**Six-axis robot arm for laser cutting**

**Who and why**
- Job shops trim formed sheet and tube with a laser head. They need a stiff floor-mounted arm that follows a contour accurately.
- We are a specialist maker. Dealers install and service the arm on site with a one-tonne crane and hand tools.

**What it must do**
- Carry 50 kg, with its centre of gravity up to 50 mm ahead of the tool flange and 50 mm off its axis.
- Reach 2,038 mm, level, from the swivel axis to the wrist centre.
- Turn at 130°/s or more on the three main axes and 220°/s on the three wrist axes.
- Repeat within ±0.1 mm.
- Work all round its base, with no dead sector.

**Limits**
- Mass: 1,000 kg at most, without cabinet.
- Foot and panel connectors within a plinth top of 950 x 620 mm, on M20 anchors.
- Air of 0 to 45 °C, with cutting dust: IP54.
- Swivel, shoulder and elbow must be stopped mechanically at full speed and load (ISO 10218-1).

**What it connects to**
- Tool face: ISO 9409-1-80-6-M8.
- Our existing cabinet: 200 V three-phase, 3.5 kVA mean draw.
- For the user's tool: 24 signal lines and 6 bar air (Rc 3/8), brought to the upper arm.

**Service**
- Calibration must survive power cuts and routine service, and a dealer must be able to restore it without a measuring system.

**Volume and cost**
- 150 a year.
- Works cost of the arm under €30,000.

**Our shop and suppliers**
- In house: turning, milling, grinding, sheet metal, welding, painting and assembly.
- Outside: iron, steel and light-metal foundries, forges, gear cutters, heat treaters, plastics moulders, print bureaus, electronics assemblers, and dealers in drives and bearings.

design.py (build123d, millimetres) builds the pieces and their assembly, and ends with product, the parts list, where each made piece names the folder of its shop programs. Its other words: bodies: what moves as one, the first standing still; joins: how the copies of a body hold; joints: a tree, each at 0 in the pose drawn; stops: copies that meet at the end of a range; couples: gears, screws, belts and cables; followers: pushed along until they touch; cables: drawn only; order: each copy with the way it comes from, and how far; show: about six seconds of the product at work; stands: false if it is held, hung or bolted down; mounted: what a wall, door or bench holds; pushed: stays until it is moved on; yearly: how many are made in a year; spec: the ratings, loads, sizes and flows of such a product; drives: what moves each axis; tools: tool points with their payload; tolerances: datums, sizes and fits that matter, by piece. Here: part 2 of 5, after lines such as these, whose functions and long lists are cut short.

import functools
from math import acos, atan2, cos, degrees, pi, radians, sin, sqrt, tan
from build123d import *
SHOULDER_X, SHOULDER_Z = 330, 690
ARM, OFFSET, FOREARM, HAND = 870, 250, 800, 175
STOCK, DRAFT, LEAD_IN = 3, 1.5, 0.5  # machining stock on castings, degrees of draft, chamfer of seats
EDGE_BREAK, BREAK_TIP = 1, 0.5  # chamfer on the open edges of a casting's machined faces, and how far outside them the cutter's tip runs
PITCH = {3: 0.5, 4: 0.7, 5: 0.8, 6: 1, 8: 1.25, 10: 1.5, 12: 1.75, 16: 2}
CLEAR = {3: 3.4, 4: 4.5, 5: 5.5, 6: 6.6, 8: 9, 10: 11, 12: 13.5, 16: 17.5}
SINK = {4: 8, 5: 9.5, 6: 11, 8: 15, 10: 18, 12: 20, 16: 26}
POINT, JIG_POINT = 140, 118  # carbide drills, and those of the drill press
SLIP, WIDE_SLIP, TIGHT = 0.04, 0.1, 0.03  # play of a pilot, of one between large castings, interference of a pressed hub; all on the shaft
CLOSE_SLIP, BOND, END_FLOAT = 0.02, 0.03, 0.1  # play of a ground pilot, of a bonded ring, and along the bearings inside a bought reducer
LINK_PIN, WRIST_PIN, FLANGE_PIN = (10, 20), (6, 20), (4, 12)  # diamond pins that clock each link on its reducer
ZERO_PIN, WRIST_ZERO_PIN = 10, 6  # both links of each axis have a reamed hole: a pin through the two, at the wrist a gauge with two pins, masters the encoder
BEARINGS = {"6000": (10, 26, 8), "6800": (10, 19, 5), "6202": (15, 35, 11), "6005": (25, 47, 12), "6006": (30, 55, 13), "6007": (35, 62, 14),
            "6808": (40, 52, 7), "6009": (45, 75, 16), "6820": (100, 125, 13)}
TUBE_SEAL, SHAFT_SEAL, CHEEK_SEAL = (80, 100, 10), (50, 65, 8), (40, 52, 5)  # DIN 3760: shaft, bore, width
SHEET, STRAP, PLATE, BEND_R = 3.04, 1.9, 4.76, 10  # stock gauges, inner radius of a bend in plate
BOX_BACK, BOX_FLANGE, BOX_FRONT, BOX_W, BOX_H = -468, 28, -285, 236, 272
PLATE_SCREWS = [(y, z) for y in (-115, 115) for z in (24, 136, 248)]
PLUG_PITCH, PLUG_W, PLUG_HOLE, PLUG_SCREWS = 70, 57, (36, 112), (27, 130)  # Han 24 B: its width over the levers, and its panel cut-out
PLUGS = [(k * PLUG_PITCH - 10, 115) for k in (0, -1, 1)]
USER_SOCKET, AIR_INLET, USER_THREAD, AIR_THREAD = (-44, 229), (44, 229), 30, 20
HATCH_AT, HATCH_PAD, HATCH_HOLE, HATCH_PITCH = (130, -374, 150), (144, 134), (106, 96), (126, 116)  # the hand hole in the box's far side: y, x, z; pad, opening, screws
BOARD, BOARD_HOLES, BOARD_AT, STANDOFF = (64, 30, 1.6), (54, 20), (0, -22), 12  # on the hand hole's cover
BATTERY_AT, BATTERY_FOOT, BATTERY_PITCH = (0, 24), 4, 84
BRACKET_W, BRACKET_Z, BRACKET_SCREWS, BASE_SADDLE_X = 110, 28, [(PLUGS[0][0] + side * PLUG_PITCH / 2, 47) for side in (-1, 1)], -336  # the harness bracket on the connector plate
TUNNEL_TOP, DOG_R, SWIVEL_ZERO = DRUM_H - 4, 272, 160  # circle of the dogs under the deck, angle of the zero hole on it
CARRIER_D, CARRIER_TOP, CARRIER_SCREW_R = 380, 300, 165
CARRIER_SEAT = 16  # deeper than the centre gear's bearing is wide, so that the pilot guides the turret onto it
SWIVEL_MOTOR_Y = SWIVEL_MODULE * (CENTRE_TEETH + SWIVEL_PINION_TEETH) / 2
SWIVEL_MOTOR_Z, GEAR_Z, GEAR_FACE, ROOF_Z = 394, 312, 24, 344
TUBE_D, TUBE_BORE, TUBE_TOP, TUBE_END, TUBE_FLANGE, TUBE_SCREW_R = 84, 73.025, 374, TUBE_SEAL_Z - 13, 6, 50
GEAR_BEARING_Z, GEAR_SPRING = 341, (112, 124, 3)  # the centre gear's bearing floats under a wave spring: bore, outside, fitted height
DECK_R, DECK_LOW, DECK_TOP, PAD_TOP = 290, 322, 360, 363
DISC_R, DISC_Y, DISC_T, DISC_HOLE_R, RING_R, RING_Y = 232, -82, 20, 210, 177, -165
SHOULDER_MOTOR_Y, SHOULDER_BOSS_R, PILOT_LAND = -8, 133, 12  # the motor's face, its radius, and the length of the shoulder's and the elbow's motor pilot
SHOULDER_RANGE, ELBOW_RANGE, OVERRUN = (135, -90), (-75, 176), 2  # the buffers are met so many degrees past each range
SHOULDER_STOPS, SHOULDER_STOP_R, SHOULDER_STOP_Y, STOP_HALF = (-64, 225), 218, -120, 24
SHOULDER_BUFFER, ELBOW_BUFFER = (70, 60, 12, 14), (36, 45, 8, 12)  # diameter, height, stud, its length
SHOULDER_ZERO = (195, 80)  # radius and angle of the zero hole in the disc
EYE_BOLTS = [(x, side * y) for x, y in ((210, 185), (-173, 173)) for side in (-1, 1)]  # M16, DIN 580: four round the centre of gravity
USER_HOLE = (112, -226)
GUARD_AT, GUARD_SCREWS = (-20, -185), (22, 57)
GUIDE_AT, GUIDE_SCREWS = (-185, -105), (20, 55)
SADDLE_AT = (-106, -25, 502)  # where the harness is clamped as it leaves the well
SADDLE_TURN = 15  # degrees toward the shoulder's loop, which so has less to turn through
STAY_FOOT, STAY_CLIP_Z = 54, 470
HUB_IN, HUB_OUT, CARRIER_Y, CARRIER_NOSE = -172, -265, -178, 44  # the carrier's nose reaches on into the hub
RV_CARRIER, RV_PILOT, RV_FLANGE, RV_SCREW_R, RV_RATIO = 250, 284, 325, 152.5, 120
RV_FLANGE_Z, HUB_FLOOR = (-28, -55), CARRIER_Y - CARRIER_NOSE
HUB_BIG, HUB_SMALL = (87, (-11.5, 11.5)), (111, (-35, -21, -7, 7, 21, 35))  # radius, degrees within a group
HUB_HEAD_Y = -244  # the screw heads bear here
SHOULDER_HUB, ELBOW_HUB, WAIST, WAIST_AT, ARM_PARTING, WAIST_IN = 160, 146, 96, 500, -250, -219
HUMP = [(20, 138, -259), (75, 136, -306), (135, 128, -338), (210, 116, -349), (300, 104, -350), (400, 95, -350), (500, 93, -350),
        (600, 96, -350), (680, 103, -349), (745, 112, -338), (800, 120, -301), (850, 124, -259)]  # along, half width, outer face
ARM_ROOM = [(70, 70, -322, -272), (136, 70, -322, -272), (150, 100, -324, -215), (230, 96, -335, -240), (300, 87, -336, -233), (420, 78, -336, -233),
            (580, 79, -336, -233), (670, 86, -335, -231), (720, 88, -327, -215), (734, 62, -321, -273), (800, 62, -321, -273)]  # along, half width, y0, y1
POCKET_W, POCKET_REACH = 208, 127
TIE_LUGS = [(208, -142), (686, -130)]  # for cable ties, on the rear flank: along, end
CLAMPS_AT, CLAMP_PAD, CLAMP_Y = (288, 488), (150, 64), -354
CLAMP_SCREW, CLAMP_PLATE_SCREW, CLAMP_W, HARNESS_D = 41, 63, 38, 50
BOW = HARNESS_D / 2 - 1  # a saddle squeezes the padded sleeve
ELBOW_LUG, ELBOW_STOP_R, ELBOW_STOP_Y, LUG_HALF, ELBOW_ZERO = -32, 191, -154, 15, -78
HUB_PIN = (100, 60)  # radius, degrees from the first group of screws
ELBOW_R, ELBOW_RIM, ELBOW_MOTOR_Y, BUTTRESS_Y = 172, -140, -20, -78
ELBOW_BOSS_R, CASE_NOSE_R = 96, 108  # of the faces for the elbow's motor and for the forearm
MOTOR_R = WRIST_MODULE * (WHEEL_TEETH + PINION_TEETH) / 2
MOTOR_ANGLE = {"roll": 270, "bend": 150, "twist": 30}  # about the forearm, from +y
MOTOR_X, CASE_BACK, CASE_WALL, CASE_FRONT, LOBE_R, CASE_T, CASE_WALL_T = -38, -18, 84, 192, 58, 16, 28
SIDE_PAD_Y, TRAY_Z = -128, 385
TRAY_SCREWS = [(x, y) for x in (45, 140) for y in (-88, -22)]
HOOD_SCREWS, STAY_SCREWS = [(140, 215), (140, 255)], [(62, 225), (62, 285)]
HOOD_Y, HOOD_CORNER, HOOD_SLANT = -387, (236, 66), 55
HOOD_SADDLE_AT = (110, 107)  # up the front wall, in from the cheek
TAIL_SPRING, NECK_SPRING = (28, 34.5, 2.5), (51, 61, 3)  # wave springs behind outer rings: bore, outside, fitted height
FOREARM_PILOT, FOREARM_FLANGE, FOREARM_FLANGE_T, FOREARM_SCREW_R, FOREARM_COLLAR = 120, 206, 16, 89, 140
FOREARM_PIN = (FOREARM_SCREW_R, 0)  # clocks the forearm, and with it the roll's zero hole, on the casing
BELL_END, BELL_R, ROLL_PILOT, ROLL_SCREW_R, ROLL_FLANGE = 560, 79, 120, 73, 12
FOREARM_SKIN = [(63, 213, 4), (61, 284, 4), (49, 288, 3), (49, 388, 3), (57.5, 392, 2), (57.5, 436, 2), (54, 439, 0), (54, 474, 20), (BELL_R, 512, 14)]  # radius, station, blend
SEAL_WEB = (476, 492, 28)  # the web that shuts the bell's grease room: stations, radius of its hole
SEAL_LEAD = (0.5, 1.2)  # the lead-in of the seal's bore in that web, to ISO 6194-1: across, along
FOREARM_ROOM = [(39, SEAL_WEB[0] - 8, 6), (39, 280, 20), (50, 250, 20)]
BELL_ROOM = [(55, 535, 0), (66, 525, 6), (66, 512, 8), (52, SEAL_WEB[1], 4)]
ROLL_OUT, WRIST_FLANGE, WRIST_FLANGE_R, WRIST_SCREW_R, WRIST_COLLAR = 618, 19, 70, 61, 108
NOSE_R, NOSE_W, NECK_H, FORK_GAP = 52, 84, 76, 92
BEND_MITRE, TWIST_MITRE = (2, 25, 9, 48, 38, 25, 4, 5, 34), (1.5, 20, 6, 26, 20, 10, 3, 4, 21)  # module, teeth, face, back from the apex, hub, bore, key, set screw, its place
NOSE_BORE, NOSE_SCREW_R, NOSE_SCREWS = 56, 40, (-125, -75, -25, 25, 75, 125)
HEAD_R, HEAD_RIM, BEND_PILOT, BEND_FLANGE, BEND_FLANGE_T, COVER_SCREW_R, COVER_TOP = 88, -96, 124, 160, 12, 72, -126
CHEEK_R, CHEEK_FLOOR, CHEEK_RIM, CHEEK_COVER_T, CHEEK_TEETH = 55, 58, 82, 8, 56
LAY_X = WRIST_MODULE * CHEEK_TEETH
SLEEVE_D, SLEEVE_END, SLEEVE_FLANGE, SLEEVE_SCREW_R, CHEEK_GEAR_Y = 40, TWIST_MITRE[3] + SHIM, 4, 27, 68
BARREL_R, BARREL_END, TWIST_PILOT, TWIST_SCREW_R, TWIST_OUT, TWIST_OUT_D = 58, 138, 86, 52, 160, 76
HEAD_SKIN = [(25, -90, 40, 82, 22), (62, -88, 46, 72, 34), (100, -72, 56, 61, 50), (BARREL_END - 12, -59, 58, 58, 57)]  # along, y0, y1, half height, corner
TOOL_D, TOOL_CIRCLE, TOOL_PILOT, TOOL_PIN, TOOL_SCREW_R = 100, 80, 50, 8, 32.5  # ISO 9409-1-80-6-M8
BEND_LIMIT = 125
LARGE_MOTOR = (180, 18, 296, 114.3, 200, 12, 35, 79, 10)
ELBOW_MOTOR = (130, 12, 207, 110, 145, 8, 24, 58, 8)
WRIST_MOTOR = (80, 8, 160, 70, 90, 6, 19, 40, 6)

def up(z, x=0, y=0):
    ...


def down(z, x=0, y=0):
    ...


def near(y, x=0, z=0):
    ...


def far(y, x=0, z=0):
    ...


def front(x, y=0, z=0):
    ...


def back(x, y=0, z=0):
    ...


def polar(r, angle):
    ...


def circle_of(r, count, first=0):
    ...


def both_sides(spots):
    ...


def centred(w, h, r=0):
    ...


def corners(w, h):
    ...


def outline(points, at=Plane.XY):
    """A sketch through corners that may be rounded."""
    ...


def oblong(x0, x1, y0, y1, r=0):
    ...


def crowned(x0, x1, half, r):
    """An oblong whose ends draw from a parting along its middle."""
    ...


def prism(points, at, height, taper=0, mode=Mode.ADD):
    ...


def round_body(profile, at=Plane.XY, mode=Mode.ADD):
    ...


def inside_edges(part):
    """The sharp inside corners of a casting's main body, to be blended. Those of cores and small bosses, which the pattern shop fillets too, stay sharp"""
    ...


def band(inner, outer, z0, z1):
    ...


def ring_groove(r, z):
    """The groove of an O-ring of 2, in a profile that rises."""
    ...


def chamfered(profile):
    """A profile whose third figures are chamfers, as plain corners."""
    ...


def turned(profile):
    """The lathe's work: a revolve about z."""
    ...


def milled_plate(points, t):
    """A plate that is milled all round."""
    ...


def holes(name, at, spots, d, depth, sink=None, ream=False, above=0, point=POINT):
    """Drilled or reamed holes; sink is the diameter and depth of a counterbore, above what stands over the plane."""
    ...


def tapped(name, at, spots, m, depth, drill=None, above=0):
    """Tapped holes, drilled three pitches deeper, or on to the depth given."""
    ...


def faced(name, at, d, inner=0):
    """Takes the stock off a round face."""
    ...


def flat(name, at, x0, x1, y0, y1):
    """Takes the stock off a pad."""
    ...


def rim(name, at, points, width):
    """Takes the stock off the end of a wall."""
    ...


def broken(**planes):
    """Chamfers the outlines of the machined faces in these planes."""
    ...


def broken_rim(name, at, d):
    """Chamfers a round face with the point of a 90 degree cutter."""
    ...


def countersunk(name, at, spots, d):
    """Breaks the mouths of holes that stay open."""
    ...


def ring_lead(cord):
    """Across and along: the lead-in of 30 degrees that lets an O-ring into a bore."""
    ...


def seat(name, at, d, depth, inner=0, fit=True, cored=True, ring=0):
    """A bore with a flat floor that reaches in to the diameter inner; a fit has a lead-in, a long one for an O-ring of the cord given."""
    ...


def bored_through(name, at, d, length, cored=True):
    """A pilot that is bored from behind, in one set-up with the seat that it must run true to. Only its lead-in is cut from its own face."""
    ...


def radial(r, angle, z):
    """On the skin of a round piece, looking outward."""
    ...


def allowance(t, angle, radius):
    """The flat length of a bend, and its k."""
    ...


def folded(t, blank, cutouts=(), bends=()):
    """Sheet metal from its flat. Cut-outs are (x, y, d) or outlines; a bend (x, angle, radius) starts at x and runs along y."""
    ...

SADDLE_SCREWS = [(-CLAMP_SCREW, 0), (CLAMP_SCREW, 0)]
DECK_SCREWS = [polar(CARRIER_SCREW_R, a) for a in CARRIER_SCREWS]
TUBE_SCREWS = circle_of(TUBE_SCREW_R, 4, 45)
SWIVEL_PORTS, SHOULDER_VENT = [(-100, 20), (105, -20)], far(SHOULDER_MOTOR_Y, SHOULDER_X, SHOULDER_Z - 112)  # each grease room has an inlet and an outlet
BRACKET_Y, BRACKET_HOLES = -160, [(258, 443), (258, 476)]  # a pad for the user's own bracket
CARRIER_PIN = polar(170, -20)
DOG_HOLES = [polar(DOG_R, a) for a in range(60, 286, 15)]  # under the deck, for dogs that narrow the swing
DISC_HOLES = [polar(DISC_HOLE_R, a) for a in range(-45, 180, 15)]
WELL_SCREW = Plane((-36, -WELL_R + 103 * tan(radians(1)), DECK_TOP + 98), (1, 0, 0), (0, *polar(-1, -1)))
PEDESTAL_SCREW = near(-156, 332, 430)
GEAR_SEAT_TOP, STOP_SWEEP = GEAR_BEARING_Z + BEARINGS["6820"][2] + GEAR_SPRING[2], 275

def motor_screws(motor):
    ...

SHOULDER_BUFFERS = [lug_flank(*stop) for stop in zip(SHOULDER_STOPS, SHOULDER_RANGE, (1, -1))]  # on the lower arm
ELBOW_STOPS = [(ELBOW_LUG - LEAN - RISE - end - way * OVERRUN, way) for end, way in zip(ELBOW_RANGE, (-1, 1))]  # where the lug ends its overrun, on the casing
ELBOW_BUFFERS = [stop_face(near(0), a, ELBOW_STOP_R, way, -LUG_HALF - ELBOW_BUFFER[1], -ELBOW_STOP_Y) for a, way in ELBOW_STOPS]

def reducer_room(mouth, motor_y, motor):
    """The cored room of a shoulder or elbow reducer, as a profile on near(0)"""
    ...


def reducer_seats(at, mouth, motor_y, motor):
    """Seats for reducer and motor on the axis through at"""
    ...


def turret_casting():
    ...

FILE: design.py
def make_turret():
    with BuildPart() as turret:
        add(turret_casting())
        faced("rim of the carrier seat", down(CARRIER_TOP - CARRIER_SEAT), 414, CARRIER_D - 2 * STOCK)
        seat("carrier seat", down(CARRIER_TOP - CARRIER_SEAT), CARRIER_D, CARRIER_SEAT, 294)
        holes("clocking pin", down(CARRIER_TOP), [(CARRIER_PIN[0], -CARRIER_PIN[1])], LINK_PIN[0], 12, ream=True)
        seat("centre gear bearing", down(GEAR_BEARING_Z), BEARINGS["6820"][1], GEAR_SEAT_TOP - GEAR_BEARING_Z, TUBE_D - 2 * STOCK)
        faced("tube face", up(TUBE_TOP), 126, TUBE_D - 2 * STOCK)
        seat("tube pilot", up(TUBE_TOP), TUBE_D, 18, TUBE_D - 2 * STOCK, ring=2)
        tapped("tube screws", up(TUBE_TOP), TUBE_SCREWS, 5, 10)
        motor = up(SWIVEL_MOTOR_Z, 0, SWIVEL_MOTOR_Y)
        flat("swivel motor face", motor, -98, 98, -91, 98)
        broken(swivel_motor_face=motor)
        seat("swivel motor pilot", motor, LARGE_MOTOR[3], 6, 102)
        tapped("swivel motor screws", motor, motor_screws(LARGE_MOTOR), 12, 20)
        holes("carrier screws", up(DECK_TOP), DECK_SCREWS, CLEAR[16], DECK_TOP - CARRIER_TOP + 4, (SINK[16], 10))
        flat("guard pad", up(PAD_TOP, *GUARD_AT), -30, 30, -82, 4)
        flat("guide pad", up(PAD_TOP, *GUIDE_AT), -74, 4, -30, 30)
        broken(guard_pad=up(PAD_TOP, *GUARD_AT), guide_pad=up(PAD_TOP, *GUIDE_AT))
        tapped("guard screws", up(PAD_TOP, *GUARD_AT), [(0, -s) for s in GUARD_SCREWS], 8, 14)
        tapped("guide screws", up(PAD_TOP, *GUIDE_AT), [(-s, 0) for s in GUIDE_SCREWS], 8, 14)
        tapped("eye bolts", up(DECK_TOP), [*EYE_BOLTS, USER_HOLE], 16, 30, 42)
        countersunk("mouths", up(DECK_TOP), [*EYE_BOLTS, USER_HOLE], 16)
        countersunk("mouths", down(DECK_LOW), [(x, -y) for x, y in (*EYE_BOLTS, USER_HOLE)], 16 - PITCH[16])
        tapped("dog holes", down(DECK_LOW), DOG_HOLES, 12, 20)
        countersunk("mouths", down(DECK_LOW), DOG_HOLES, 12)
        holes("zero hole", up(DECK_TOP), [polar(DOG_R, SWIVEL_ZERO)], ZERO_PIN, DECK_TOP - DECK_LOW + 3, ream=True)
        tapped("swivel grease ports", up(DECK_TOP), SWIVEL_PORTS, 8, 12, 24)
        reducer_seats((SHOULDER_X, SHOULDER_Z), RING_Y, SHOULDER_MOTOR_Y, LARGE_MOTOR)
        tapped("shoulder vent", SHOULDER_VENT, [(0, 0)], 10, 14, 48)
        broken_rim("motor face", far(SHOULDER_MOTOR_Y, SHOULDER_X, SHOULDER_Z), 2 * SHOULDER_BOSS_R)
        holes("limit dog holes", near(DISC_Y, SHOULDER_X, SHOULDER_Z), DISC_HOLES, 12, DISC_T + 3)
        countersunk("mouths", near(DISC_Y, SHOULDER_X, SHOULDER_Z), DISC_HOLES, 12)
        countersunk("mouths", far(DISC_Y + DISC_T, SHOULDER_X, SHOULDER_Z), [(x, -z) for x, z in DISC_HOLES], 12)
        tapped("bracket holes", near(BRACKET_Y), BRACKET_HOLES, 10, 16, 40)
        countersunk("mouths", near(BRACKET_Y), BRACKET_HOLES, 10)
        holes("zero hole", near(DISC_Y, SHOULDER_X, SHOULDER_Z), [polar(*SHOULDER_ZERO)], ZERO_PIN, DISC_T + 3, ream=True)
        holes("limit dog holes", near(DISC_Y, SHOULDER_X, SHOULDER_Z), [polar(190, 65)], 8, DISC_T + 5)
        for plane in (WELL_SCREW, PEDESTAL_SCREW):
            tapped("spare threads", plane, [(0, 0)], 8, 20)
    return turret.part


# ================================================================ lower arm: z along it from the shoulder axis
def hub_screws(group, first):
    """Three groups on the face of a carrier."""
    return [polar(group[0], first + 120 * k + a) for k in range(3) for a in group[1]]


HUBS = ((0, 90), (ARM, 270))  # place along the arm, direction of the first group of screws
ARM_GREASE = [(-8, -50), (-40, ARM + 20)]
LUG_TIP, ELBOW_LUG_TIP = DISC_Y - 4, ELBOW_STOP_Y + ELBOW_BUFFER[0] / 2


def arm_plan(y, inset):
    """The arm's outline: both hubs, and flanks that flow into the waist."""
    low, high = (SHOULDER_HUB - inset, 17), (ELBOW_HUB - inset, -17)
    a, b = Vector(*polar(*low)), Vector(*polar(*high)) + Vector(0, ARM)
    side = Edge.make_spline([a, Vector(114 - inset, 235), Vector(WAIST - inset, WAIST_AT), Vector(108 - inset, 700), b], [Vector(*polar(1, low[1] + 90)), Vector(*polar(1, high[1] + 90))])
    ends = [Edge.make_three_point_arc(p, tip, Vector(-p.X, p.Y)) for p, tip in ((a, Vector(0, -low[0])), (b, Vector(0, ARM + high[0])))]
    return near(y) * Face(Wire([ends[0], side, ends[1], side.mirror(Plane.YZ)]))


def hump_section(s, half, face):
    """The beam over the hubs' level: flat, with round shoulders."""
    rise = ARM_PARTING + 5 - face
    return outline([(-half, ARM_PARTING + 5), (half, ARM_PARTING + 5), (half - 0.06 * rise, face, 0.36 * rise), (-half + 0.06 * rise, face, 0.36 * rise)], up(s))


def lug_plan(spread=0):
    """The shoulder's stop lug, a wedge between its two buffers; spread widens it toward its root. Corners are x, z"""
    corner = lambda flank, along, out: (*tuple(flank.origin + flank.x_dir * along + flank.z_dir * out)[::2], 5)
    (fore, aft), out = SHOULDER_BUFFERS, 37 * tan(radians(DRAFT)) + spread
    return [corner(fore, -56, out), corner(fore, 38 + 0.75 * spread, out), corner(aft, 38 + 0.75 * spread, out), corner(aft, -56, out)]


@functools.cache
def arm_room():
    """The cored room; it comes out over both hubs"""
    with BuildPart() as room:
        loft([outline(oblong(-half, half, y0, y1, 21), up(s)) for s, half, y0, y1 in ARM_ROOM], ruled=True)
        for side in (-1, 1):  # fingers that core out the corners beside the hubs
            prism([(side * 72, 165), (side * 72, 132, 6), (side * 108, 104, 8), (side * 118, 118, 8), (side * 100, 165)], near(-218), 36)
            prism([(side * 62, 705), (side * 62, 732, 6), (side * 98, 760, 6), (side * 106, 748, 6), (side * 88, 705)], near(-220), 32)
    return room.part


@functools.cache
def arm_skin():
    with BuildPart() as skin:
        loft([arm_plan(HUB_IN + STOCK, 2.2), arm_plan(ARM_PARTING, 0), arm_plan(HUB_OUT, 0.4)], ruled=True)
        fillet(skin.faces().sort_by(Axis.Y)[0].edges(), 10)
        prism([(HUB_IN + 20, 150), (WAIST_IN, 235, 200), (WAIST_IN, 660, 200), (HUB_IN + 20, 735)], front(-200), 400, mode=Mode.SUBTRACT)
        round_body([(ELBOW_HUB + 2, STOCK + 1), (ELBOW_HUB + 10, -4), (240, -4), (240, STOCK + 1)], far(HUB_IN, 0, ARM), Mode.SUBTRACT)  # the elbow's stops pass here
        with BuildPart() as hump:
            loft([hump_section(*row) for row in HUMP])
            for z0, z1 in ((-100, POCKET_REACH), (ARM - POCKET_REACH, ARM + 100)):
                prism(oblong(-POCKET_W / 2, POCKET_W / 2, z0, z1, 68), near(HUB_OUT + 4), 100, -2, Mode.SUBTRACT)
        for s in CLAMPS_AT:
            prism(oblong(-CLAMP_PAD[0] / 2, CLAMP_PAD[0] / 2, -CLAMP_PAD[1] / 2, CLAMP_PAD[1] / 2, 6), near(-335, 0, s), -335 - CLAMP_Y + STOCK, DRAFT)
        for s, x in TIE_LUGS:
            prism(oblong(x, -90, s - 20, s + 20, 6), near(ARM_PARTING), 72, DRAFT)
            prism(oblong(x, -90, -s - 20, -s + 20, 6), far(ARM_PARTING), 12, DRAFT)
        knee = SHOULDER_STOP_Y - 37
        extrude(outline(lug_plan(), near(knee)), LUG_TIP - knee, dir=(0, 1, 0), taper=DRAFT)
        loft([outline(lug_plan(), near(knee)), outline(lug_plan(24), near(ARM_PARTING))], ruled=True)
        prism(lug_plan(24), near(ARM_PARTING), 5, DRAFT)
        lug = Plane(far(ARM_PARTING, 0, ARM).location * Rot(0, 0, -ELBOW_LUG))
        prism([(ELBOW_HUB - 20, -42), (ELBOW_STOP_R + 19, -LUG_HALF - 1, 6), (ELBOW_STOP_R + 19, LUG_HALF + 1, 6), (ELBOW_HUB - 20, 42)], lug.offset(36), 40, DRAFT)
        prism(oblong(ELBOW_R + 3, ELBOW_STOP_R + 17, -LUG_HALF - 0.5, LUG_HALF + 0.5, 3), lug.offset(74), ELBOW_LUG_TIP - ARM_PARTING - 74, DRAFT)
        for s, _ in HUBS:
            r = RV_CARRIER / 2
            round_body([(0, -24), (62, -24, 14), (66, STOCK), (r - STOCK - 0.3, STOCK), (r - STOCK, 10), (r + 3, 10, 2), (r + 5, 60), (0, 60)], far(HUB_FLOOR, 0, s), Mode.SUBTRACT)
    return skin.part


def arm_casting():
    return arm_skin() - arm_room()


def make_lower_arm():
    with BuildPart() as arm:
        add(arm_casting())
        for s, first in HUBS:
            faced("hub rim", far(HUB_IN, 0, s), 2 * SHOULDER_HUB + 16, RV_CARRIER + 8)
            seat("carrier seat", far(HUB_FLOOR + 10, 0, s), RV_CARRIER, 10, 130)
            holes("clocking pins", far(HUB_FLOOR, 0, s), [polar(HUB_PIN[0], -first - HUB_PIN[1])], LINK_PIN[0], 12, ream=True)
            for m, group in ((16, HUB_BIG), (12, HUB_SMALL)):
                holes(f"hub screws M{m}", near(HUB_OUT, 0, s), hub_screws(group, first), CLEAR[m], HUB_FLOOR - HUB_OUT + 4, (SINK[m], HUB_HEAD_Y - HUB_OUT))
                countersunk(f"counterbores M{m}", near(HUB_OUT, 0, s), hub_screws(group, first), SINK[m])
        tapped("grease ports", near(HUB_OUT), ARM_GREASE, 10, 14, 26)
        for plane in SHOULDER_BUFFERS:
            tapped("buffer studs", plane, [(0, 0)], SHOULDER_BUFFER[2], SHOULDER_BUFFER[3] + 3, above=0.5)
        holes("zero holes", far(LUG_TIP), [polar(SHOULDER_ZERO[0], -sum(SHOULDER_STOPS + SHOULDER_RANGE) / 2)], ZERO_PIN, 12, ream=True)
        holes("zero holes", far(ELBOW_LUG_TIP, 0, ARM), [polar(ELBOW_STOP_R, -ELBOW_LUG)], ZERO_PIN, 10, ream=True)
        for s in CLAMPS_AT:
            flat("clamp pad", near(CLAMP_Y, 0, s), -78, 78, -35, 35)
            tapped("clamp screws", near(CLAMP_Y, 0, s), [(x * side, 0) for x in (CLAMP_SCREW, CLAMP_PLATE_SCREW) for side in (-1, 1)], 6, 11)
    return arm.part


# ================================================================ elbow casing: x along the forearm from the elbow axis
MOTOR_AT = {axis: polar(MOTOR_R, angle) for axis, angle in MOTOR_ANGLE.items()}
WALL_MID = LOBE_R - CASE_T / 2
CASE_SCREWS = [polar(MOTOR_R + WALL_MID, a) for a in MOTOR_ANGLE.values()] + [
    tuple(Vector(MOTOR_R / 2 + WALL_MID, t).rotate(Axis.Z, a + 180))[:2] for a in MOTOR_ANGLE.values() for t in (-28, 28)]
CASE_DOWELS = [polar(MOTOR_R / 2 + WALL_MID, a) for a in (90, 210)]
CASE_PORT = up(OFFSET + MOTOR_R / 2 + LOBE_R, 18, 20)
ELBOW_BACK, ELBOW_PORTS = -32, [polar(118, a) for a in (5, 100, 195)]
CASE_VENTS = circle_of(48, 6)  # the casting is held down through these, and they are blanked off
CLIP = Plane((26, *tuple(Vector(MOTOR_R / 2 + LOBE_R, 40).rotate(Axis.Z, -30) + Vector(0, OFFSET))[:2]), (-1, 0, 0), (0, *polar(1, -30)))  # on the far flank
CASE_DRAIN, LEAK_DRAIN = (CLIP.shift_origin(CLIP.from_local_coords((x, 0, 0))) for x in (-38, -105))  # the second shows and lets out what passes the roll shaft's seals
CASE_THREADS = [Plane((x, *tuple(Vector(*MOTOR_AT["bend"]) + Vector(LOBE_R, side).rotate(Axis.Z, a) + Vector(0, OFFSET))[:2]), (1, 0, 0), (0, *polar(1, a))) for x, a, side in ((-1, 180, 0), (-9, 210, 5))]
FOREARM_SCREWS = circle_of(FOREARM_SCREW_R, 8, 22.5)


def lobes(r):
    """The gear case's three-lobed section, r round each motor."""
    return [(*polar(MOTOR_R + 2 * r, a), r) for a in sorted(MOTOR_ANGLE.values())]


def seen_from_behind(spots):
    return [(-y, *rest) for y, *rest in spots]


@functools.cache
def casing_casting():
    axis = front(0, 0, OFFSET)
    with BuildPart() as casing:
        prism([(-70, 110, 10), (150, 40, 10), (162, 120, 60), (162, 305, 14), (34, 305, 14), (30, 215, 14), (-14, 190, 30)], near(-30), -35 - SIDE_PAD_Y)  # web
        prism([(20, 88, 10), (136, 62, 10), (144, 120, 40), (144, 240, 10), (20, 240, 10)], near(-20), 84, mode=Mode.SUBTRACT)  # its pocket
        with BuildPart() as case:
            prism(lobes(LOBE_R), axis.offset(CASE_BACK - STOCK), 168 - CASE_BACK + STOCK)
            fillet(case.edges().group_by(Axis.X)[-1], 16)
            chamfer(case.edges().group_by(Axis.X)[0], STOCK + EDGE_BREAK)  # cast, and reaches under the stock
        round_body([(0, 150), (CASE_NOSE_R + 2, 150), (CASE_NOSE_R, CASE_FRONT + STOCK), (0, CASE_FRONT + STOCK)], axis)
        prism(oblong(42, 156, 202, 300, 10), near(SIDE_PAD_Y + 8), 8 + STOCK, DRAFT)
        round_body([(0, -ELBOW_RIM), (ELBOW_R, -ELBOW_RIM, 3), (ELBOW_R, 68, 16), (152, -ELBOW_BACK, 16), (ELBOW_BOSS_R + 2, -ELBOW_BACK, 4), (ELBOW_BOSS_R, -ELBOW_MOTOR_Y - STOCK), (0, -ELBOW_MOTOR_Y - STOCK)], near(0))
        prism(oblong(ELBOW_R - 20, 204, -26, 26, 12), Plane(near(-66).location * Rot(0, 0, ELBOW_ZERO)), 46)  # boss of the zero hole
        for angle, way in ELBOW_STOPS:  # buttresses behind the buffers
            flank = LUG_HALF + ELBOW_BUFFER[1]
            prism([(u, -way * v, r) for u, v, r in ((150, flank, 0), (ELBOW_STOP_R + 18, flank, 2), (ELBOW_STOP_R + 12, flank + 16, 6), (140, flank + 68, 3), (120, flank + 52, 0))], Plane(near(BUTTRESS_Y).location * Rot(0, 0, angle)), BUTTRESS_Y - HUB_IN)
        round_body(band(0, 2 * ELBOW_R - 8, -ELBOW_RIM, 180), near(0), Mode.SUBTRACT)
        for x, y in TRAY_SCREWS:
            round_body([(0, 320), (21, 320), (15, TRAY_Z + STOCK), (0, TRAY_Z + STOCK)], up(0, x, y))
        prism(lobes(LOBE_R + 4), back(CASE_BACK - STOCK, 0, OFFSET), 200, mode=Mode.SUBTRACT)  # room for the wrist motors
        round_body(reducer_room(ELBOW_RIM, ELBOW_MOTOR_Y, ELBOW_MOTOR), near(0), Mode.SUBTRACT)
        prism(lobes(LOBE_R - CASE_T), axis.offset(CASE_BACK - 20), CASE_WALL - CASE_BACK + 20, mode=Mode.SUBTRACT)  # gear room
        pilot = FOREARM_PILOT / 2 - STOCK
        hole, wall = SEAL_WEB[2], CASE_WALL + CASE_WALL_T
        round_body([(0, 70), (hole, 70), (hole, wall), (74, wall, 10), (74, 166, 10), (pilot, 174), (pilot, 220), (0, 220)], axis, Mode.SUBTRACT)
        prism(lobes(LOBE_R - CASE_T), axis.offset(wall), 150 - wall, mode=Mode.SUBTRACT)
    return casing.part


def make_elbow_casing():
    rear, nose = back(CASE_BACK, 0, OFFSET), front(CASE_FRONT, 0, OFFSET)
    with BuildPart() as casing:
        add(casing_casting())
        reducer_seats((0, 0), ELBOW_RIM, ELBOW_MOTOR_Y, ELBOW_MOTOR)
        broken_rim("motor face", far(ELBOW_MOTOR_Y), 2 * ELBOW_BOSS_R + 1)
        rim("motor plate face", rear, seen_from_behind(lobes(LOBE_R)), CASE_T)
        seat("roll shaft bearing", back(CASE_WALL, 0, OFFSET), *BEARINGS["6009"][1:], 2 * SEAL_WEB[2])
        seat("roll shaft seal", back(CASE_WALL + BEARINGS["6009"][2], 0, OFFSET), SHAFT_SEAL[1], SHAFT_SEAL[2] + 1, 2 * SEAL_WEB[2])
        tapped("tooling threads", back(CASE_WALL, 0, OFFSET), CASE_VENTS, 8, 12, CASE_WALL_T + 2)
        tapped("motor plate screws", rear, seen_from_behind(CASE_SCREWS), 6, 14)
        holes("motor plate dowels", rear, seen_from_behind(CASE_DOWELS), 6, 12, ream=True)
        faced("forearm face", nose, 220, FOREARM_PILOT - 2 * STOCK)
        broken_rim("forearm face", nose, 2 * CASE_NOSE_R)
        seat("forearm pilot", nose, FOREARM_PILOT, 12, FOREARM_PILOT - 2 * STOCK, ring=2)
        tapped("forearm screws", nose, FOREARM_SCREWS, 10, 23)
        holes("clocking pin", nose, [FOREARM_PIN], WRIST_PIN[0], 12, ream=True)
        tapped("elbow grease ports", far(ELBOW_BACK), ELBOW_PORTS, 10, 14, 26)
        flat("side pad", near(SIDE_PAD_Y), 41, 157, 201, 301)
        broken(side_pad=near(SIDE_PAD_Y))
        tapped("hood and stay screws", near(SIDE_PAD_Y), HOOD_SCREWS + STAY_SCREWS, 8, 14)
        flat("tray bosses", up(TRAY_Z), 26, 159, -107, -3)
        tapped("tray screws", up(TRAY_Z), TRAY_SCREWS, 8, 16)
        for plane in (CASE_PORT, CASE_DRAIN, LEAK_DRAIN):
            tapped("grease ports", plane, [(0, 0)], 8, 12, 20)
        for plane in CASE_THREADS:
            tapped("spare threads", plane, [(0, 0)], 6, 8, 11)
        holes("zero hole", far(-66), [polar(ELBOW_STOP_R, -ELBOW_ZERO)], ZERO_PIN, 49, ream=True)
        countersunk("mouths", far(-66), [polar(ELBOW_STOP_R, -ELBOW_ZERO)], ZERO_PIN)
        tapped("clip screw", CLIP, [(0, 0)], 4, 8)
        for plane in ELBOW_BUFFERS:
            tapped("buffer studs", plane, [(0, 0)], ELBOW_BUFFER[2], ELBOW_BUFFER[3] + 3)
    return casing.part


def make_motor_plate():
    """z forward from the motors' face."""
    t = CASE_BACK - MOTOR_X
    with BuildPart() as plate:
        milled_plate(lobes(LOBE_R - 0.5), t)
        for y, z in MOTOR_AT.values():
            bored_through("motor pilot", down(0, y, z), WRIST_MOTOR[3], t, cored=False)
            tapped("motor screws", down(0, y, z), motor_screws(WRIST_MOTOR), 6, 14)
        holes("plate screws", down(0), [(y, -z) for y, z in CASE_SCREWS], CLEAR[6], t + 2, (SINK[6], 7))
        holes("dowels", up(t), CASE_DOWELS, 6, 12, ream=True)
        tail = BEARINGS["6202"][2] + TAIL_SPRING[2]
        seat("tail bearing", up(t), BEARINGS["6202"][1], tail, cored=False)
    return plate.part


# ================================================================ forearm: z is the station from the elbow axis
ROLL_SCREWS, FOREARM_RING = circle_of(ROLL_SCREW_R, 12, 15), CASE_FRONT - 5
BELL_PORTS, COLLAR_SCREW = [radial(BELL_R, a, 530) for a in (168, 257)], radial(57.5, 105, 428)


def forearm_profile(stock):
    """Outside and inside; with stock it is the casting."""
    spigot, flange, bore = (FOREARM_PILOT - SLIP) / 2 + stock, FOREARM_FLANGE / 2 + stock, ROLL_PILOT / 2 - stock
    face, top, end, lead = CASE_FRONT - stock, CASE_FRONT + FOREARM_FLANGE_T + stock, BELL_END + stock, 0 if stock else LEAD_IN
    outside = chamfered([(50, face - 10), (spigot, face - 10, lead), *([] if stock else ring_groove(spigot, FOREARM_RING)), (spigot, face), (flange, face, lead), (flange, top, 0 if stock else EDGE_BREAK), (FOREARM_COLLAR / 2, top)])
    across, along = (0, 0) if stock else ring_lead(2)
    mouth = [(BELL_R, end), (bore + across, end), *[(bore, end - along)] * (not stock), (bore, BELL_END - 20 + stock), (55, BELL_END - 20 + stock)]
    (rear, fore, hole), seal = SEAL_WEB, SHAFT_SEAL[1] / 2
    web = [(hole, fore)] if stock else [(seal + SEAL_LEAD[0], fore), (seal, fore - SEAL_LEAD[1]), (seal, fore - SHAFT_SEAL[2]), (hole, fore - SHAFT_SEAL[2])]
    return [*outside, *([] if stock else [(FOREARM_COLLAR / 2, top + STOCK)]), *FOREARM_SKIN, *mouth, *BELL_ROOM, *web, (hole, rear), *FOREARM_ROOM]


def make_forearm():
    with BuildPart() as tube:
        round_body(forearm_profile(0))
        broken_rim("collar", up(CASE_FRONT + FOREARM_FLANGE_T + STOCK), FOREARM_COLLAR)
        broken_rim("bell", up(BELL_END), 2 * BELL_R)
        holes("flange screws", down(CASE_FRONT), FOREARM_SCREWS, CLEAR[10], FOREARM_FLANGE_T + 2)
        holes("clocking pin", down(CASE_FRONT), [FOREARM_PIN], WRIST_PIN[0], 12, ream=True, point=JIG_POINT)
        tapped("reducer screws", up(BELL_END), ROLL_SCREWS, 5, 12)
        for plane in BELL_PORTS:
            tapped("grease ports", plane, [(0, 0)], 8, 10, 27)
        tapped("spare thread", COLLAR_SCREW, [(0, 0)], 8, 14, 22)
        holes("zero hole", radial(BELL_R, 270, BELL_END - 10), [(0, 0)], WRIST_ZERO_PIN, 9, ream=True)
    return tube.part


# ================================================================ wrist body and head: from the wrist centre, y along the bend axis
WRIST_BACK = ROLL_OUT - FOREARM
WRIST_SCREWS = circle_of(WRIST_SCREW_R, 8, 22.5)
NOSE_SPOTS = [polar(NOSE_SCREW_R, a) for a in NOSE_SCREWS]
NECK_SHOULDER, COLLAR_H = -BEND_MITRE[3] - 10, 3.5
NOSE_CORE = CHEEK_SEAL[1] - 2 * STOCK
NOSE_PORT, HEAD_PORT, HEAD_DRAIN = up(NECK_H / 2, -47), near(-80, 97), down(-63, 97, -14)
CHEEK_PORTS = [(-32, 0), (LAY_X + 32, 0)]
COVER_GRIP = 7
COVER_SCREWS = circle_of(COVER_SCREW_R, 10, 18)
TWIST_SCREWS = circle_of(TWIST_SCREW_R, 8, 22.5)
SLEEVE_SCREWS = [polar(SLEEVE_SCREW_R, a) for a in (60, 120, 240, 300)]
CHEEK_SCREWS = [polar(CHEEK_R - 5, a) for a in (120, 180, 240)] + [(LAY_X + x, z) for a in (-60, 60) for x, z in [polar(CHEEK_R - 5, a)]] + both_sides([(LAY_X / 2, CHEEK_R - 8)])


def cheek_plan():
    return [(-CHEEK_R, -CHEEK_R, CHEEK_R), (LAY_X + CHEEK_R - 3, -CHEEK_R, 46), (LAY_X + CHEEK_R - 3, CHEEK_R, 46), (-CHEEK_R, CHEEK_R, CHEEK_R)]


@functools.cache
def wrist_body_skin():
    rim = WRIST_BACK + WRIST_FLANGE
    with BuildPart() as body:
        round_body([(0, WRIST_BACK - STOCK), (WRIST_FLANGE_R, WRIST_BACK - STOCK), (WRIST_FLANGE_R, rim + 2), (48, rim + 4, 5), (42, rim + 14), (0, rim + 14)], front(0))
        loft([outline(crowned(-w, w, h, r), front(x)) for x, w, h, r in ((rim - 2, 43, 43, 42), (rim + 30, 43, 42, 36), (-95, 41, NECK_H / 2, 28), (-55, 41, NECK_H / 2, 24), (-15, 41, NECK_H / 2, 22))])
        round_body([(0, -NOSE_W / 2 - STOCK), (NOSE_R, -NOSE_W / 2 - STOCK), (NOSE_R, NOSE_W / 2 + STOCK), (0, NOSE_W / 2 + STOCK)], near(0))
        fillet(inside_edges(body.part), 3)
        prism(oblong(WRIST_BACK + 3, rim - 2, -9, 9, 2), down(-66), 11, DRAFT)  # pad of the zero hole
    return body.part


@functools.cache
def wrist_body_casting():
    with BuildPart() as body:
        add(wrist_body_skin())
        round_body([(0, -60), (NOSE_CORE / 2, -60), (NOSE_CORE / 2, -4), (NOSE_BORE / 2 - STOCK, 0), (NOSE_BORE / 2 - STOCK, 60), (0, 60)], near(0), Mode.SUBTRACT)
        round_body([(0, WRIST_BACK - 20), (28, WRIST_BACK - 20), (28, -5), (0, -5)], front(0), Mode.SUBTRACT)
    return body.part

def make_wrist_body():
    with BuildPart() as body:
        add(wrist_body_casting())
        faced("reducer face", back(WRIST_BACK), 144, 56)
        seat("bearing bore", back(WRIST_BACK), BEARINGS["6007"][1], NECK_SHOULDER - WRIST_BACK, 56)
        round_body(band(WRIST_COLLAR, 150, WRIST_FLANGE, WRIST_FLANGE + STOCK + 2), front(WRIST_BACK), Mode.SUBTRACT)  # the screw heads bear on a turned face
        broken_rim("flange", back(WRIST_BACK), 2 * WRIST_FLANGE_R)
        broken_rim("flange", front(WRIST_BACK + WRIST_FLANGE), 2 * WRIST_FLANGE_R)
        broken_rim("collar", front(WRIST_BACK + WRIST_FLANGE + COLLAR_H), WRIST_COLLAR)
        holes("flange screws", back(WRIST_BACK), WRIST_SCREWS, CLEAR[6], WRIST_FLANGE + 2)
        holes("clocking pin", back(WRIST_BACK), [(0, WRIST_SCREW_R)], WRIST_PIN[0], 12, ream=True)
        holes("zero holes", down(-77, WRIST_BACK + 10), [(0, 0)], WRIST_ZERO_PIN, 9, ream=True)
        holes("zero holes", up(NECK_H / 2, -64), [(0, 0)], WRIST_ZERO_PIN, 4.5, ream=True, above=1)
        tapped("grease port", NOSE_PORT, [(0, 0)], 8, 14, 17, above=1)
        faced("carrier face", near(-NOSE_W / 2), 2 * NOSE_R + 4, NOSE_BORE - 2 * STOCK)
        seat("cross bore", near(-NOSE_W / 2), NOSE_BORE, NOSE_W / 2 + 4, NOSE_CORE)
        tapped("carrier screws", near(-NOSE_W / 2), NOSE_SPOTS, 8, 18)
        faced("far face", far(NOSE_W / 2), 2 * NOSE_R + 4, NOSE_CORE)
        seat("cheek bearing", far(NOSE_W / 2), BEARINGS["6808"][1] + BOND, BEARINGS["6808"][2] + CHEEK_SEAL[2], NOSE_CORE)
    return body.part


@functools.cache
def head_skin():
    with BuildPart() as head:
        loft([outline(crowned(y0, y1, h, r), front(x)) for x, y0, y1, h, r in HEAD_SKIN])
        round_body([(0, 100), (BARREL_R - 3, 100), (BARREL_R + 1, 120, 10), (BARREL_R + 1, BARREL_END + STOCK), (0, BARREL_END + STOCK)], front(0))
        round_body([(0, 40), (HEAD_R - 6, 40), (HEAD_R, 58, 20), (HEAD_R, -HEAD_RIM + STOCK), (0, -HEAD_RIM + STOCK)], near(0))
        with BuildPart() as cheek:
            prism(cheek_plan(), far(36), CHEEK_RIM + STOCK - 36)
            prism(crowned(38.5, 120, CHEEK_R + 5, 0), front(-100), 300, mode=Mode.INTERSECT)
        prism(crowned(-11, 11, 17, 4), HEAD_PORT.offset(-20), 20)  # pad of the grease port
        swing, side = 180 - BEND_LIMIT, NECK_H / 2 + 2.5  # the fork clears the neck to both ends of its swing
        edge = [tuple(Vector(s, -side).rotate(Axis.Z, swing))[:2] for s in (sqrt((NOSE_R + 3) ** 2 - side ** 2), 200)]
        flare = [(FORK_GAP / 2 + abs(z) * tan(radians(DRAFT)), z) for z in (-100, 0, 100)]
        with BuildPart(mode=Mode.SUBTRACT) as fork:
            prism([(-200, -250), (edge[1][0], -edge[1][1]), (side / sin(radians(swing)), 0), edge[1], (-200, 250)], far(-FORK_GAP), 2 * FORK_GAP)
            prism(flare + [(-y, -z) for y, z in flare], front(-200), 400, mode=Mode.INTERSECT)
    return head.part


@functools.cache
def head_casting():
    with BuildPart() as head:
        add(head_skin())
        round_body(band(0, 2 * NOSE_R + 5, -FORK_GAP / 2, FORK_GAP / 2), near(0), Mode.SUBTRACT)
        flange = -HEAD_RIM - BEND_FLANGE_T + STOCK
        round_body([(0, 45), (BEND_PILOT / 2 - STOCK, 45), (BEND_PILOT / 2 - STOCK, flange), (BEND_FLANGE / 2 - STOCK, flange), (BEND_FLANGE / 2 - STOCK, 120), (0, 120)], near(0), Mode.SUBTRACT)
        for x in (0, LAY_X):  # room of the cheek gears
            round_body([(0, CHEEK_FLOOR + STOCK), (45.5, CHEEK_FLOOR + STOCK, 3), (46, 100), (0, 100)], far(0, x), Mode.SUBTRACT)
        round_body(band(0, SLEEVE_D - 2 * STOCK, 44, 70), far(0), Mode.SUBTRACT)
        round_body(band(0, SLEEVE_D - 4, -20, 70), far(0, LAY_X), Mode.SUBTRACT)
        prism(oblong(71, 103, -30, 30, 12), near(-8), 46, mode=Mode.SUBTRACT)
        round_body([(0, LAY_X), (17.5, LAY_X), (19, 112), (TWIST_PILOT / 2 - STOCK, 113), (TWIST_PILOT / 2 - STOCK, 160), (0, 160)], front(0), Mode.SUBTRACT)
    return head.part


def make_wrist_head():
    with BuildPart() as head:
        add(head_casting())
        faced("cover rim", near(HEAD_RIM), 2 * HEAD_R + 4, BEND_FLANGE - 2 * STOCK)
        broken_rim("cover rim", near(HEAD_RIM), 2 * HEAD_R)
        seat("flange room", near(HEAD_RIM), BEND_FLANGE + 1, BEND_FLANGE_T - 0.3, BEND_PILOT - 2 * STOCK, fit=False)
        shoulder = near(HEAD_RIM + BEND_FLANGE_T - 0.3)
        seat("bend reducer pilot", shoulder, BEND_PILOT, 39, BEND_PILOT - 2 * STOCK, ring=2)
        tapped("cover screws", shoulder, COVER_SCREWS, 6, 14)
        flat("cheek rim", far(CHEEK_RIM), -CHEEK_R - 2, LAY_X + CHEEK_R, -CHEEK_R - 2, CHEEK_R + 2)
        broken(cheek_rim=far(CHEEK_RIM))
        for x, depth in ((0, 12), (LAY_X, CHEEK_FLOOR - SLEEVE_END + 2)):
            seat("sleeve face", far(CHEEK_FLOOR + STOCK, x), 70, STOCK, SLEEVE_D - 2 * STOCK, fit=False)
            seat("sleeve bore", far(CHEEK_FLOOR, x), SLEEVE_D, depth, SLEEVE_D - 2 * STOCK)
            tapped("sleeve screws", far(CHEEK_FLOOR, x), SLEEVE_SCREWS, 4, 13.5, 15.5)
        tapped("cheek cover screws", far(CHEEK_RIM), CHEEK_SCREWS, 4, 10)
        faced("twist reducer face", front(BARREL_END), 2 * BARREL_R + 6, TWIST_PILOT - 2 * STOCK)
        broken_rim("twist reducer face", front(BARREL_END), 2 * BARREL_R + 2)
        seat("twist reducer pilot", front(BARREL_END), TWIST_PILOT, 22, TWIST_PILOT - 2 * STOCK, ring=2)
        tapped("twist reducer screws", front(BARREL_END), TWIST_SCREWS, 5, 15)
        tapped("grease ports", HEAD_PORT, [(0, 0)], 6, 10, 28)
        tapped("grease ports", HEAD_DRAIN, [(0, 0)], 8, 14, 41, above=2)
        holes("zero hole", up(BARREL_R + 1, BARREL_END - 8), [(0, 0)], WRIST_ZERO_PIN, 9, ream=True)
    return head.part


def make_bend_cover():
    """z outward from the reducer's flange."""
    top = HEAD_RIM - 0.3 - COVER_TOP
    with BuildPart() as cover:
        turned([(0, 22), (56, 22), (56, 4), (BEND_PILOT / 2, 4), (BEND_PILOT / 2, 0, LEAD_IN), (HEAD_R + 1, 0, 1), (HEAD_R + 1, 6), (HEAD_R - 3, 10), (58, top - 3), (54, top), (0, top)])
        holes("cover screws", up(top), COVER_SCREWS, CLEAR[6], top + 2, (SINK[6], top - COVER_GRIP))
        tapped("grease port", up(top), [(0, 0)], 6, 10, 12)
    return cover.part


def make_cheek_cover():
    with BuildPart() as cover:
        milled_plate(cheek_plan(), CHEEK_COVER_T)
        holes("cover screws", up(CHEEK_COVER_T), CHEEK_SCREWS, CLEAR[4], CHEEK_COVER_T + 2, (SINK[4], 4))
        tapped("grease ports", up(CHEEK_COVER_T), CHEEK_PORTS, 6, CHEEK_COVER_T + 2)
    return cover.part


TOOL_SCREWS, FLANGE_PIN_AT = circle_of(TOOL_SCREW_R, 12, 15), polar(TOOL_SCREW_R, 60)


def make_tool_flange():
    """z outward from the reducer's output face. The tool face is ISO 9409-1-80-6-M8."""
    t = HAND - TWIST_OUT
    with BuildPart() as flange:
        turned([(0, 0), (TWIST_OUT_D / 2, 0), (TWIST_OUT_D / 2, -3, LEAD_IN), (TOOL_D / 2, -3, 1), (TOOL_D / 2, t, 1), (TOOL_PILOT / 2, t, LEAD_IN), (TOOL_PILOT / 2, t - 6), (0, t - 6)])
        tapped("tool screws", up(t), circle_of(TOOL_CIRCLE / 2, 6, 30), 8, 10, 13)
        holes("tool pin", up(t), [(TOOL_CIRCLE / 2, 0)], TOOL_PIN, 10, ream=True)
        holes("reducer screws", up(t), TOOL_SCREWS, CLEAR[5], t + 2, (SINK[5], 6))
        holes("clocking pin", down(0), [(FLANGE_PIN_AT[0], -FLANGE_PIN_AT[1])], FLANGE_PIN[0], 7, ream=True, point=JIG_POINT)
        holes("zero hole", radial(TOOL_D / 2, 120, t / 2), [(0, 0)], WRIST_ZERO_PIN, 7, ream=True, point=JIG_POINT)
    return flange.part


# ================================================================ sheet metal
ELL = allowance(PLATE, 90, BEND_R)[0]  # flat length of a square bend
SET_BACK = BEND_R + PLATE


def make_harness_guard():
    """x outward along its foot."""
    foot = 190
    rise = lambda h: foot + ELL + h - SET_BACK
    with BuildPart() as guard:
        folded(PLATE, [(0, -25, 6), (rise(58), -25, 4), (rise(58), -88, 5), (rise(111), -88, 5), (rise(189), 57, 5), (rise(131), 94, 5), (rise(87), 25, 4), (0, 25, 6)],
               [(s, 0, CLEAR[8]) for s in GUARD_SCREWS], [(foot, 90, BEND_R)])
    return guard.part


def make_harness_guide():
    foot = 92
    with BuildPart() as guide:
        folded(PLATE, oblong(0, foot + ELL + 56, -45, 45, 12), [(s, 0, CLEAR[8]) for s in GUIDE_SCREWS], [(foot, 90, BEND_R)])
    return guide.part


def make_harness_stay():
    """A Z that stands on the cable tube's flange and carries a clip and a saddle; x outward"""
    foot, side = STAY_FOOT, -SADDLE_AT[1]
    second = foot + ELL + SADDLE_AT[2] - TUBE_TOP - TUBE_FLANGE - 2 * SET_BACK
    saddle, reach = second + ELL - SADDLE_AT[0] - foot - SET_BACK - BEND_R, CLAMP_SCREW + 12
    slant, (across, along) = reach * tan(radians(SADDLE_TURN)), polar(CLAMP_SCREW, SADDLE_TURN)
    with BuildPart() as stay:
        folded(PLATE, [(27, -44, 3), (43, -44, 4), (50, side - reach, 4), (saddle + 22 + slant, side - reach, 6), (saddle + 22 - slant, side + reach, 6), (saddle - 20, side + reach, 6), (saddle - 20, 44, 3),
                       (27, 44, 3), (27, 29, 3), (38.5, 10, 20), (38.5, -10, 20), (27, -29, 3)],
               [(x, y, CLEAR[5]) for x, y in TUBE_SCREWS if x > 0] + [(saddle - k * along, side + k * across, CLEAR[6]) for k in (-1, 1)]
               + [(second - SADDLE_AT[2] + SET_BACK + STAY_CLIP_Z, 0, CLEAR[6])], [(foot, 90, BEND_R), (second, -90, BEND_R)])
    return stay.part


HOOD = Plane((HOOD_CORNER[0], HOOD_Y, HOOD_CORNER[1]), (sin(radians(HOOD_SLANT)), 0, -cos(radians(HOOD_SLANT))), (0, 1, 0))
HOOD_SADDLE = Plane((-PLATE, -HOOD_SADDLE_AT[0], HOOD_SADDLE_AT[1]), (0, -1, -1), (-1, 0, 0))  # in the hood's own frame


def make_elbow_hood():
    """A U over the harness: outer cheek, front wall with a saddle inside, and a tab on the casing's side pad."""
    wall = SIDE_PAD_Y - HOOD_Y - 2 * SET_BACK
    start = -SET_BACK + ELL
    tab = start + wall + ELL - SET_BACK
    on_cheek = lambda x, z, r=0: (*tuple(HOOD.to_local_coords(Vector(x, 0, z)))[:2], r)
    on_tab = lambda x, z, r=0: (tab - on_cheek(x, z)[0], on_cheek(x, z)[1], r)
    on_wall = [(start + p.Z - SET_BACK, p.Y, CLEAR[6]) for p in (HOOD_SADDLE.from_local_coords((*s, 0)) for s in SADDLE_SCREWS)]
    with BuildPart() as hood:
        folded(PLATE, [on_cheek(178, 52, 6), (-22, -12), (start + 12, -12), (start + 45, -26, 10), (start + wall - 25, -50, 20), (tab + 20, -50), on_tab(124, 200, 14), on_tab(124, 275, 10),
                       on_tab(165, 275, 10), (tab + 20, -125), (start + wall - 10, -125), (start + wall - 75, -182, 70), (start + 70, -182, 70), (start + 10, -128), (-22, -128),
                       on_cheek(277, 193, 10), on_cheek(242, 178, 30), on_cheek(157, 84, 6)],
               [(*on_tab(x, z)[:2], CLEAR[8] + 1) for x, z in HOOD_SCREWS] + on_wall, [(-SET_BACK, 90, BEND_R), (start + wall, 90, BEND_R)])
    return hood.part


TRAY_X, TRAY_Y, TRAY_H = (12, 228), (-130, 14), 52
TRAY_SOCKETS = [(202, -100), (202, -60)]  # user's socket and air outlet
TRAY = Plane((0, TRAY_Y[0], TRAY_Z + TRAY_H), (0, 0, -1), (0, 1, 0))


def make_user_tray():
    """A channel on top of the casing; it starts from the upper edge of its near wall."""
    radius = 4
    ell, set_back = allowance(SHEET, 90, radius)[0], radius + SHEET
    wall, floor = TRAY_H - set_back, TRAY_Y[1] - TRAY_Y[0] - 2 * set_back
    on_floor = lambda x, y: (wall + ell + y - TRAY_Y[0] - set_back, -x)
    with BuildPart() as tray:
        folded(SHEET, oblong(0, 2 * wall + 2 * ell + floor, -TRAY_X[1], -TRAY_X[0], 12),
               [(*on_floor(*p), CLEAR[8]) for p in TRAY_SCREWS] + [(*on_floor(*p), d) for p, d in zip(TRAY_SOCKETS, (USER_THREAD + 1, AIR_THREAD + 1))], [(wall, 90, radius), (wall + ell + floor, 90, radius)])
    return tray.part


BLOCK, BLOCK_AT, BLOCK_SCREWS, BUNDLE_D = (50, 54, 18), (72, 348), [(0, -20), (0, 20)], 30  # a half of the split clamp that holds the motor leads in their sleeve


def make_lead_stay():
    with BuildPart() as stay:
        folded(PLATE, [(44, 205, 5), (80, 205, 5), (80, 312, 5), (100, 318, 5), (100, 378, 5), (44, 378, 5)], [(x, z, CLEAR[8]) for x, z in STAY_SCREWS])
        tapped("clamp screws", up(PLATE, *BLOCK_AT), BLOCK_SCREWS, 4, PLATE + 2)
    return stay.part


BRACKET_FOOT = 19
BRACKET_TOP = BRACKET_Z + BEND_R + BRACKET_FOOT


def make_harness_bracket():
    """An L inside the connector plate, which it starts from, downward; it carries the base's saddle, so that this is closed on the bench"""
    saddle = BASE_SADDLE_X - BOX_BACK
    with BuildPart() as bracket:
        folded(PLATE, oblong(0, BRACKET_FOOT + ELL + saddle - SET_BACK + CLAMP_W / 2 + 3, -BRACKET_W / 2, BRACKET_W / 2, 5), bends=[(BRACKET_FOOT, 90, BEND_R)])
        holes("plate screws", down(0), [(BRACKET_TOP - z, y) for y, z in BRACKET_SCREWS], CLEAR[6], PLATE + 1)
        tapped("saddle screws", back(BRACKET_FOOT + BEND_R, 0, saddle), SADDLE_SCREWS, 6, PLATE + 2)
    return bracket.part


def make_clamp_plate():
    with BuildPart() as plate:
        folded(PLATE, oblong(-CLAMP_PAD[0] / 2 - 1, CLAMP_PAD[0] / 2 + 1, -CLAMP_PAD[1] / 2 - 1, CLAMP_PAD[1] / 2 + 1, 3),
               [(x * side, 0, CLEAR[6]) for x in (CLAMP_SCREW, CLAMP_PLATE_SCREW) for side in (-1, 1)])
    return plate.part


def make_harness_clamp():
    """A saddle; x = 0 lies under the harness."""
    heel = 2
    first = -BOW - STRAP - heel
    second = first + allowance(STRAP, 90, heel)[0] + BOW - STRAP - heel
    third = second + allowance(STRAP, 180, BOW)[0] + BOW - STRAP - heel
    mirror_x = third + allowance(STRAP, 90, heel)[0] + first
    with BuildPart() as clamp:
        folded(STRAP, oblong(-CLAMP_SCREW - 10, mirror_x + CLAMP_SCREW + 10, -CLAMP_W / 2, CLAMP_W / 2, 4), [(-CLAMP_SCREW, 0, 7), (mirror_x + CLAMP_SCREW, 0, 7)],
               [(first, 90, heel), (second, -180, BOW), (third, 90, heel)])
    return clamp.part


PLUG_SPOTS = [(y + a, z + b) for y, z in PLUGS for a, b in corners(*PLUG_SCREWS)]
BATTERY_SCREWS = [(BATTERY_AT[0] + side * BATTERY_PITCH / 2, BATTERY_AT[1]) for side in (-1, 1)]
BOARD_SPOTS = [(BOARD_AT[0] + a, BOARD_AT[1] + b) for a, b in corners(*BOARD_HOLES)]


def make_connector_plate():
    """As seen from behind"""
    with BuildPart() as plate:
        folded(PLATE, oblong(-BOX_W / 2 - 6, BOX_W / 2 + 6, 4, BOX_H, 6),
               [(y, z, CLEAR[6]) for y, z in PLATE_SCREWS + BRACKET_SCREWS] + [(*USER_SOCKET, USER_THREAD + 1), (*AIR_INLET, AIR_THREAD + 1)]
               + [oblong(y - PLUG_HOLE[0] / 2, y + PLUG_HOLE[0] / 2, z - PLUG_HOLE[1] / 2, z + PLUG_HOLE[1] / 2, 3) for y, z in PLUGS])
        tapped("plug screws", up(PLATE), PLUG_SPOTS, 4, PLATE + 2)
    return plate.part


def make_hatch_cover():
    """Shuts the hand hole, and carries the encoders' battery, which is so changed without disturbing the harness"""
    with BuildPart() as cover:
        folded(PLATE, centred(*HATCH_PAD, 6), [(x, y, CLEAR[6]) for x, y in corners(*HATCH_PITCH)] + [(x, y, 4.2) for x, y in BOARD_SPOTS])
        tapped("battery screws", up(PLATE), BATTERY_SCREWS, 4, PLATE + 2)
    return cover.part


# ================================================================ made drive parts
def bore_of(bearing):
    return BEARINGS[bearing][0]


def outside_of(bearing):
    return BEARINGS[bearing][1]


def width_of(bearing):
    return BEARINGS[bearing][2]


def tip_r(module, teeth):
    return module * (teeth + 2) / 2
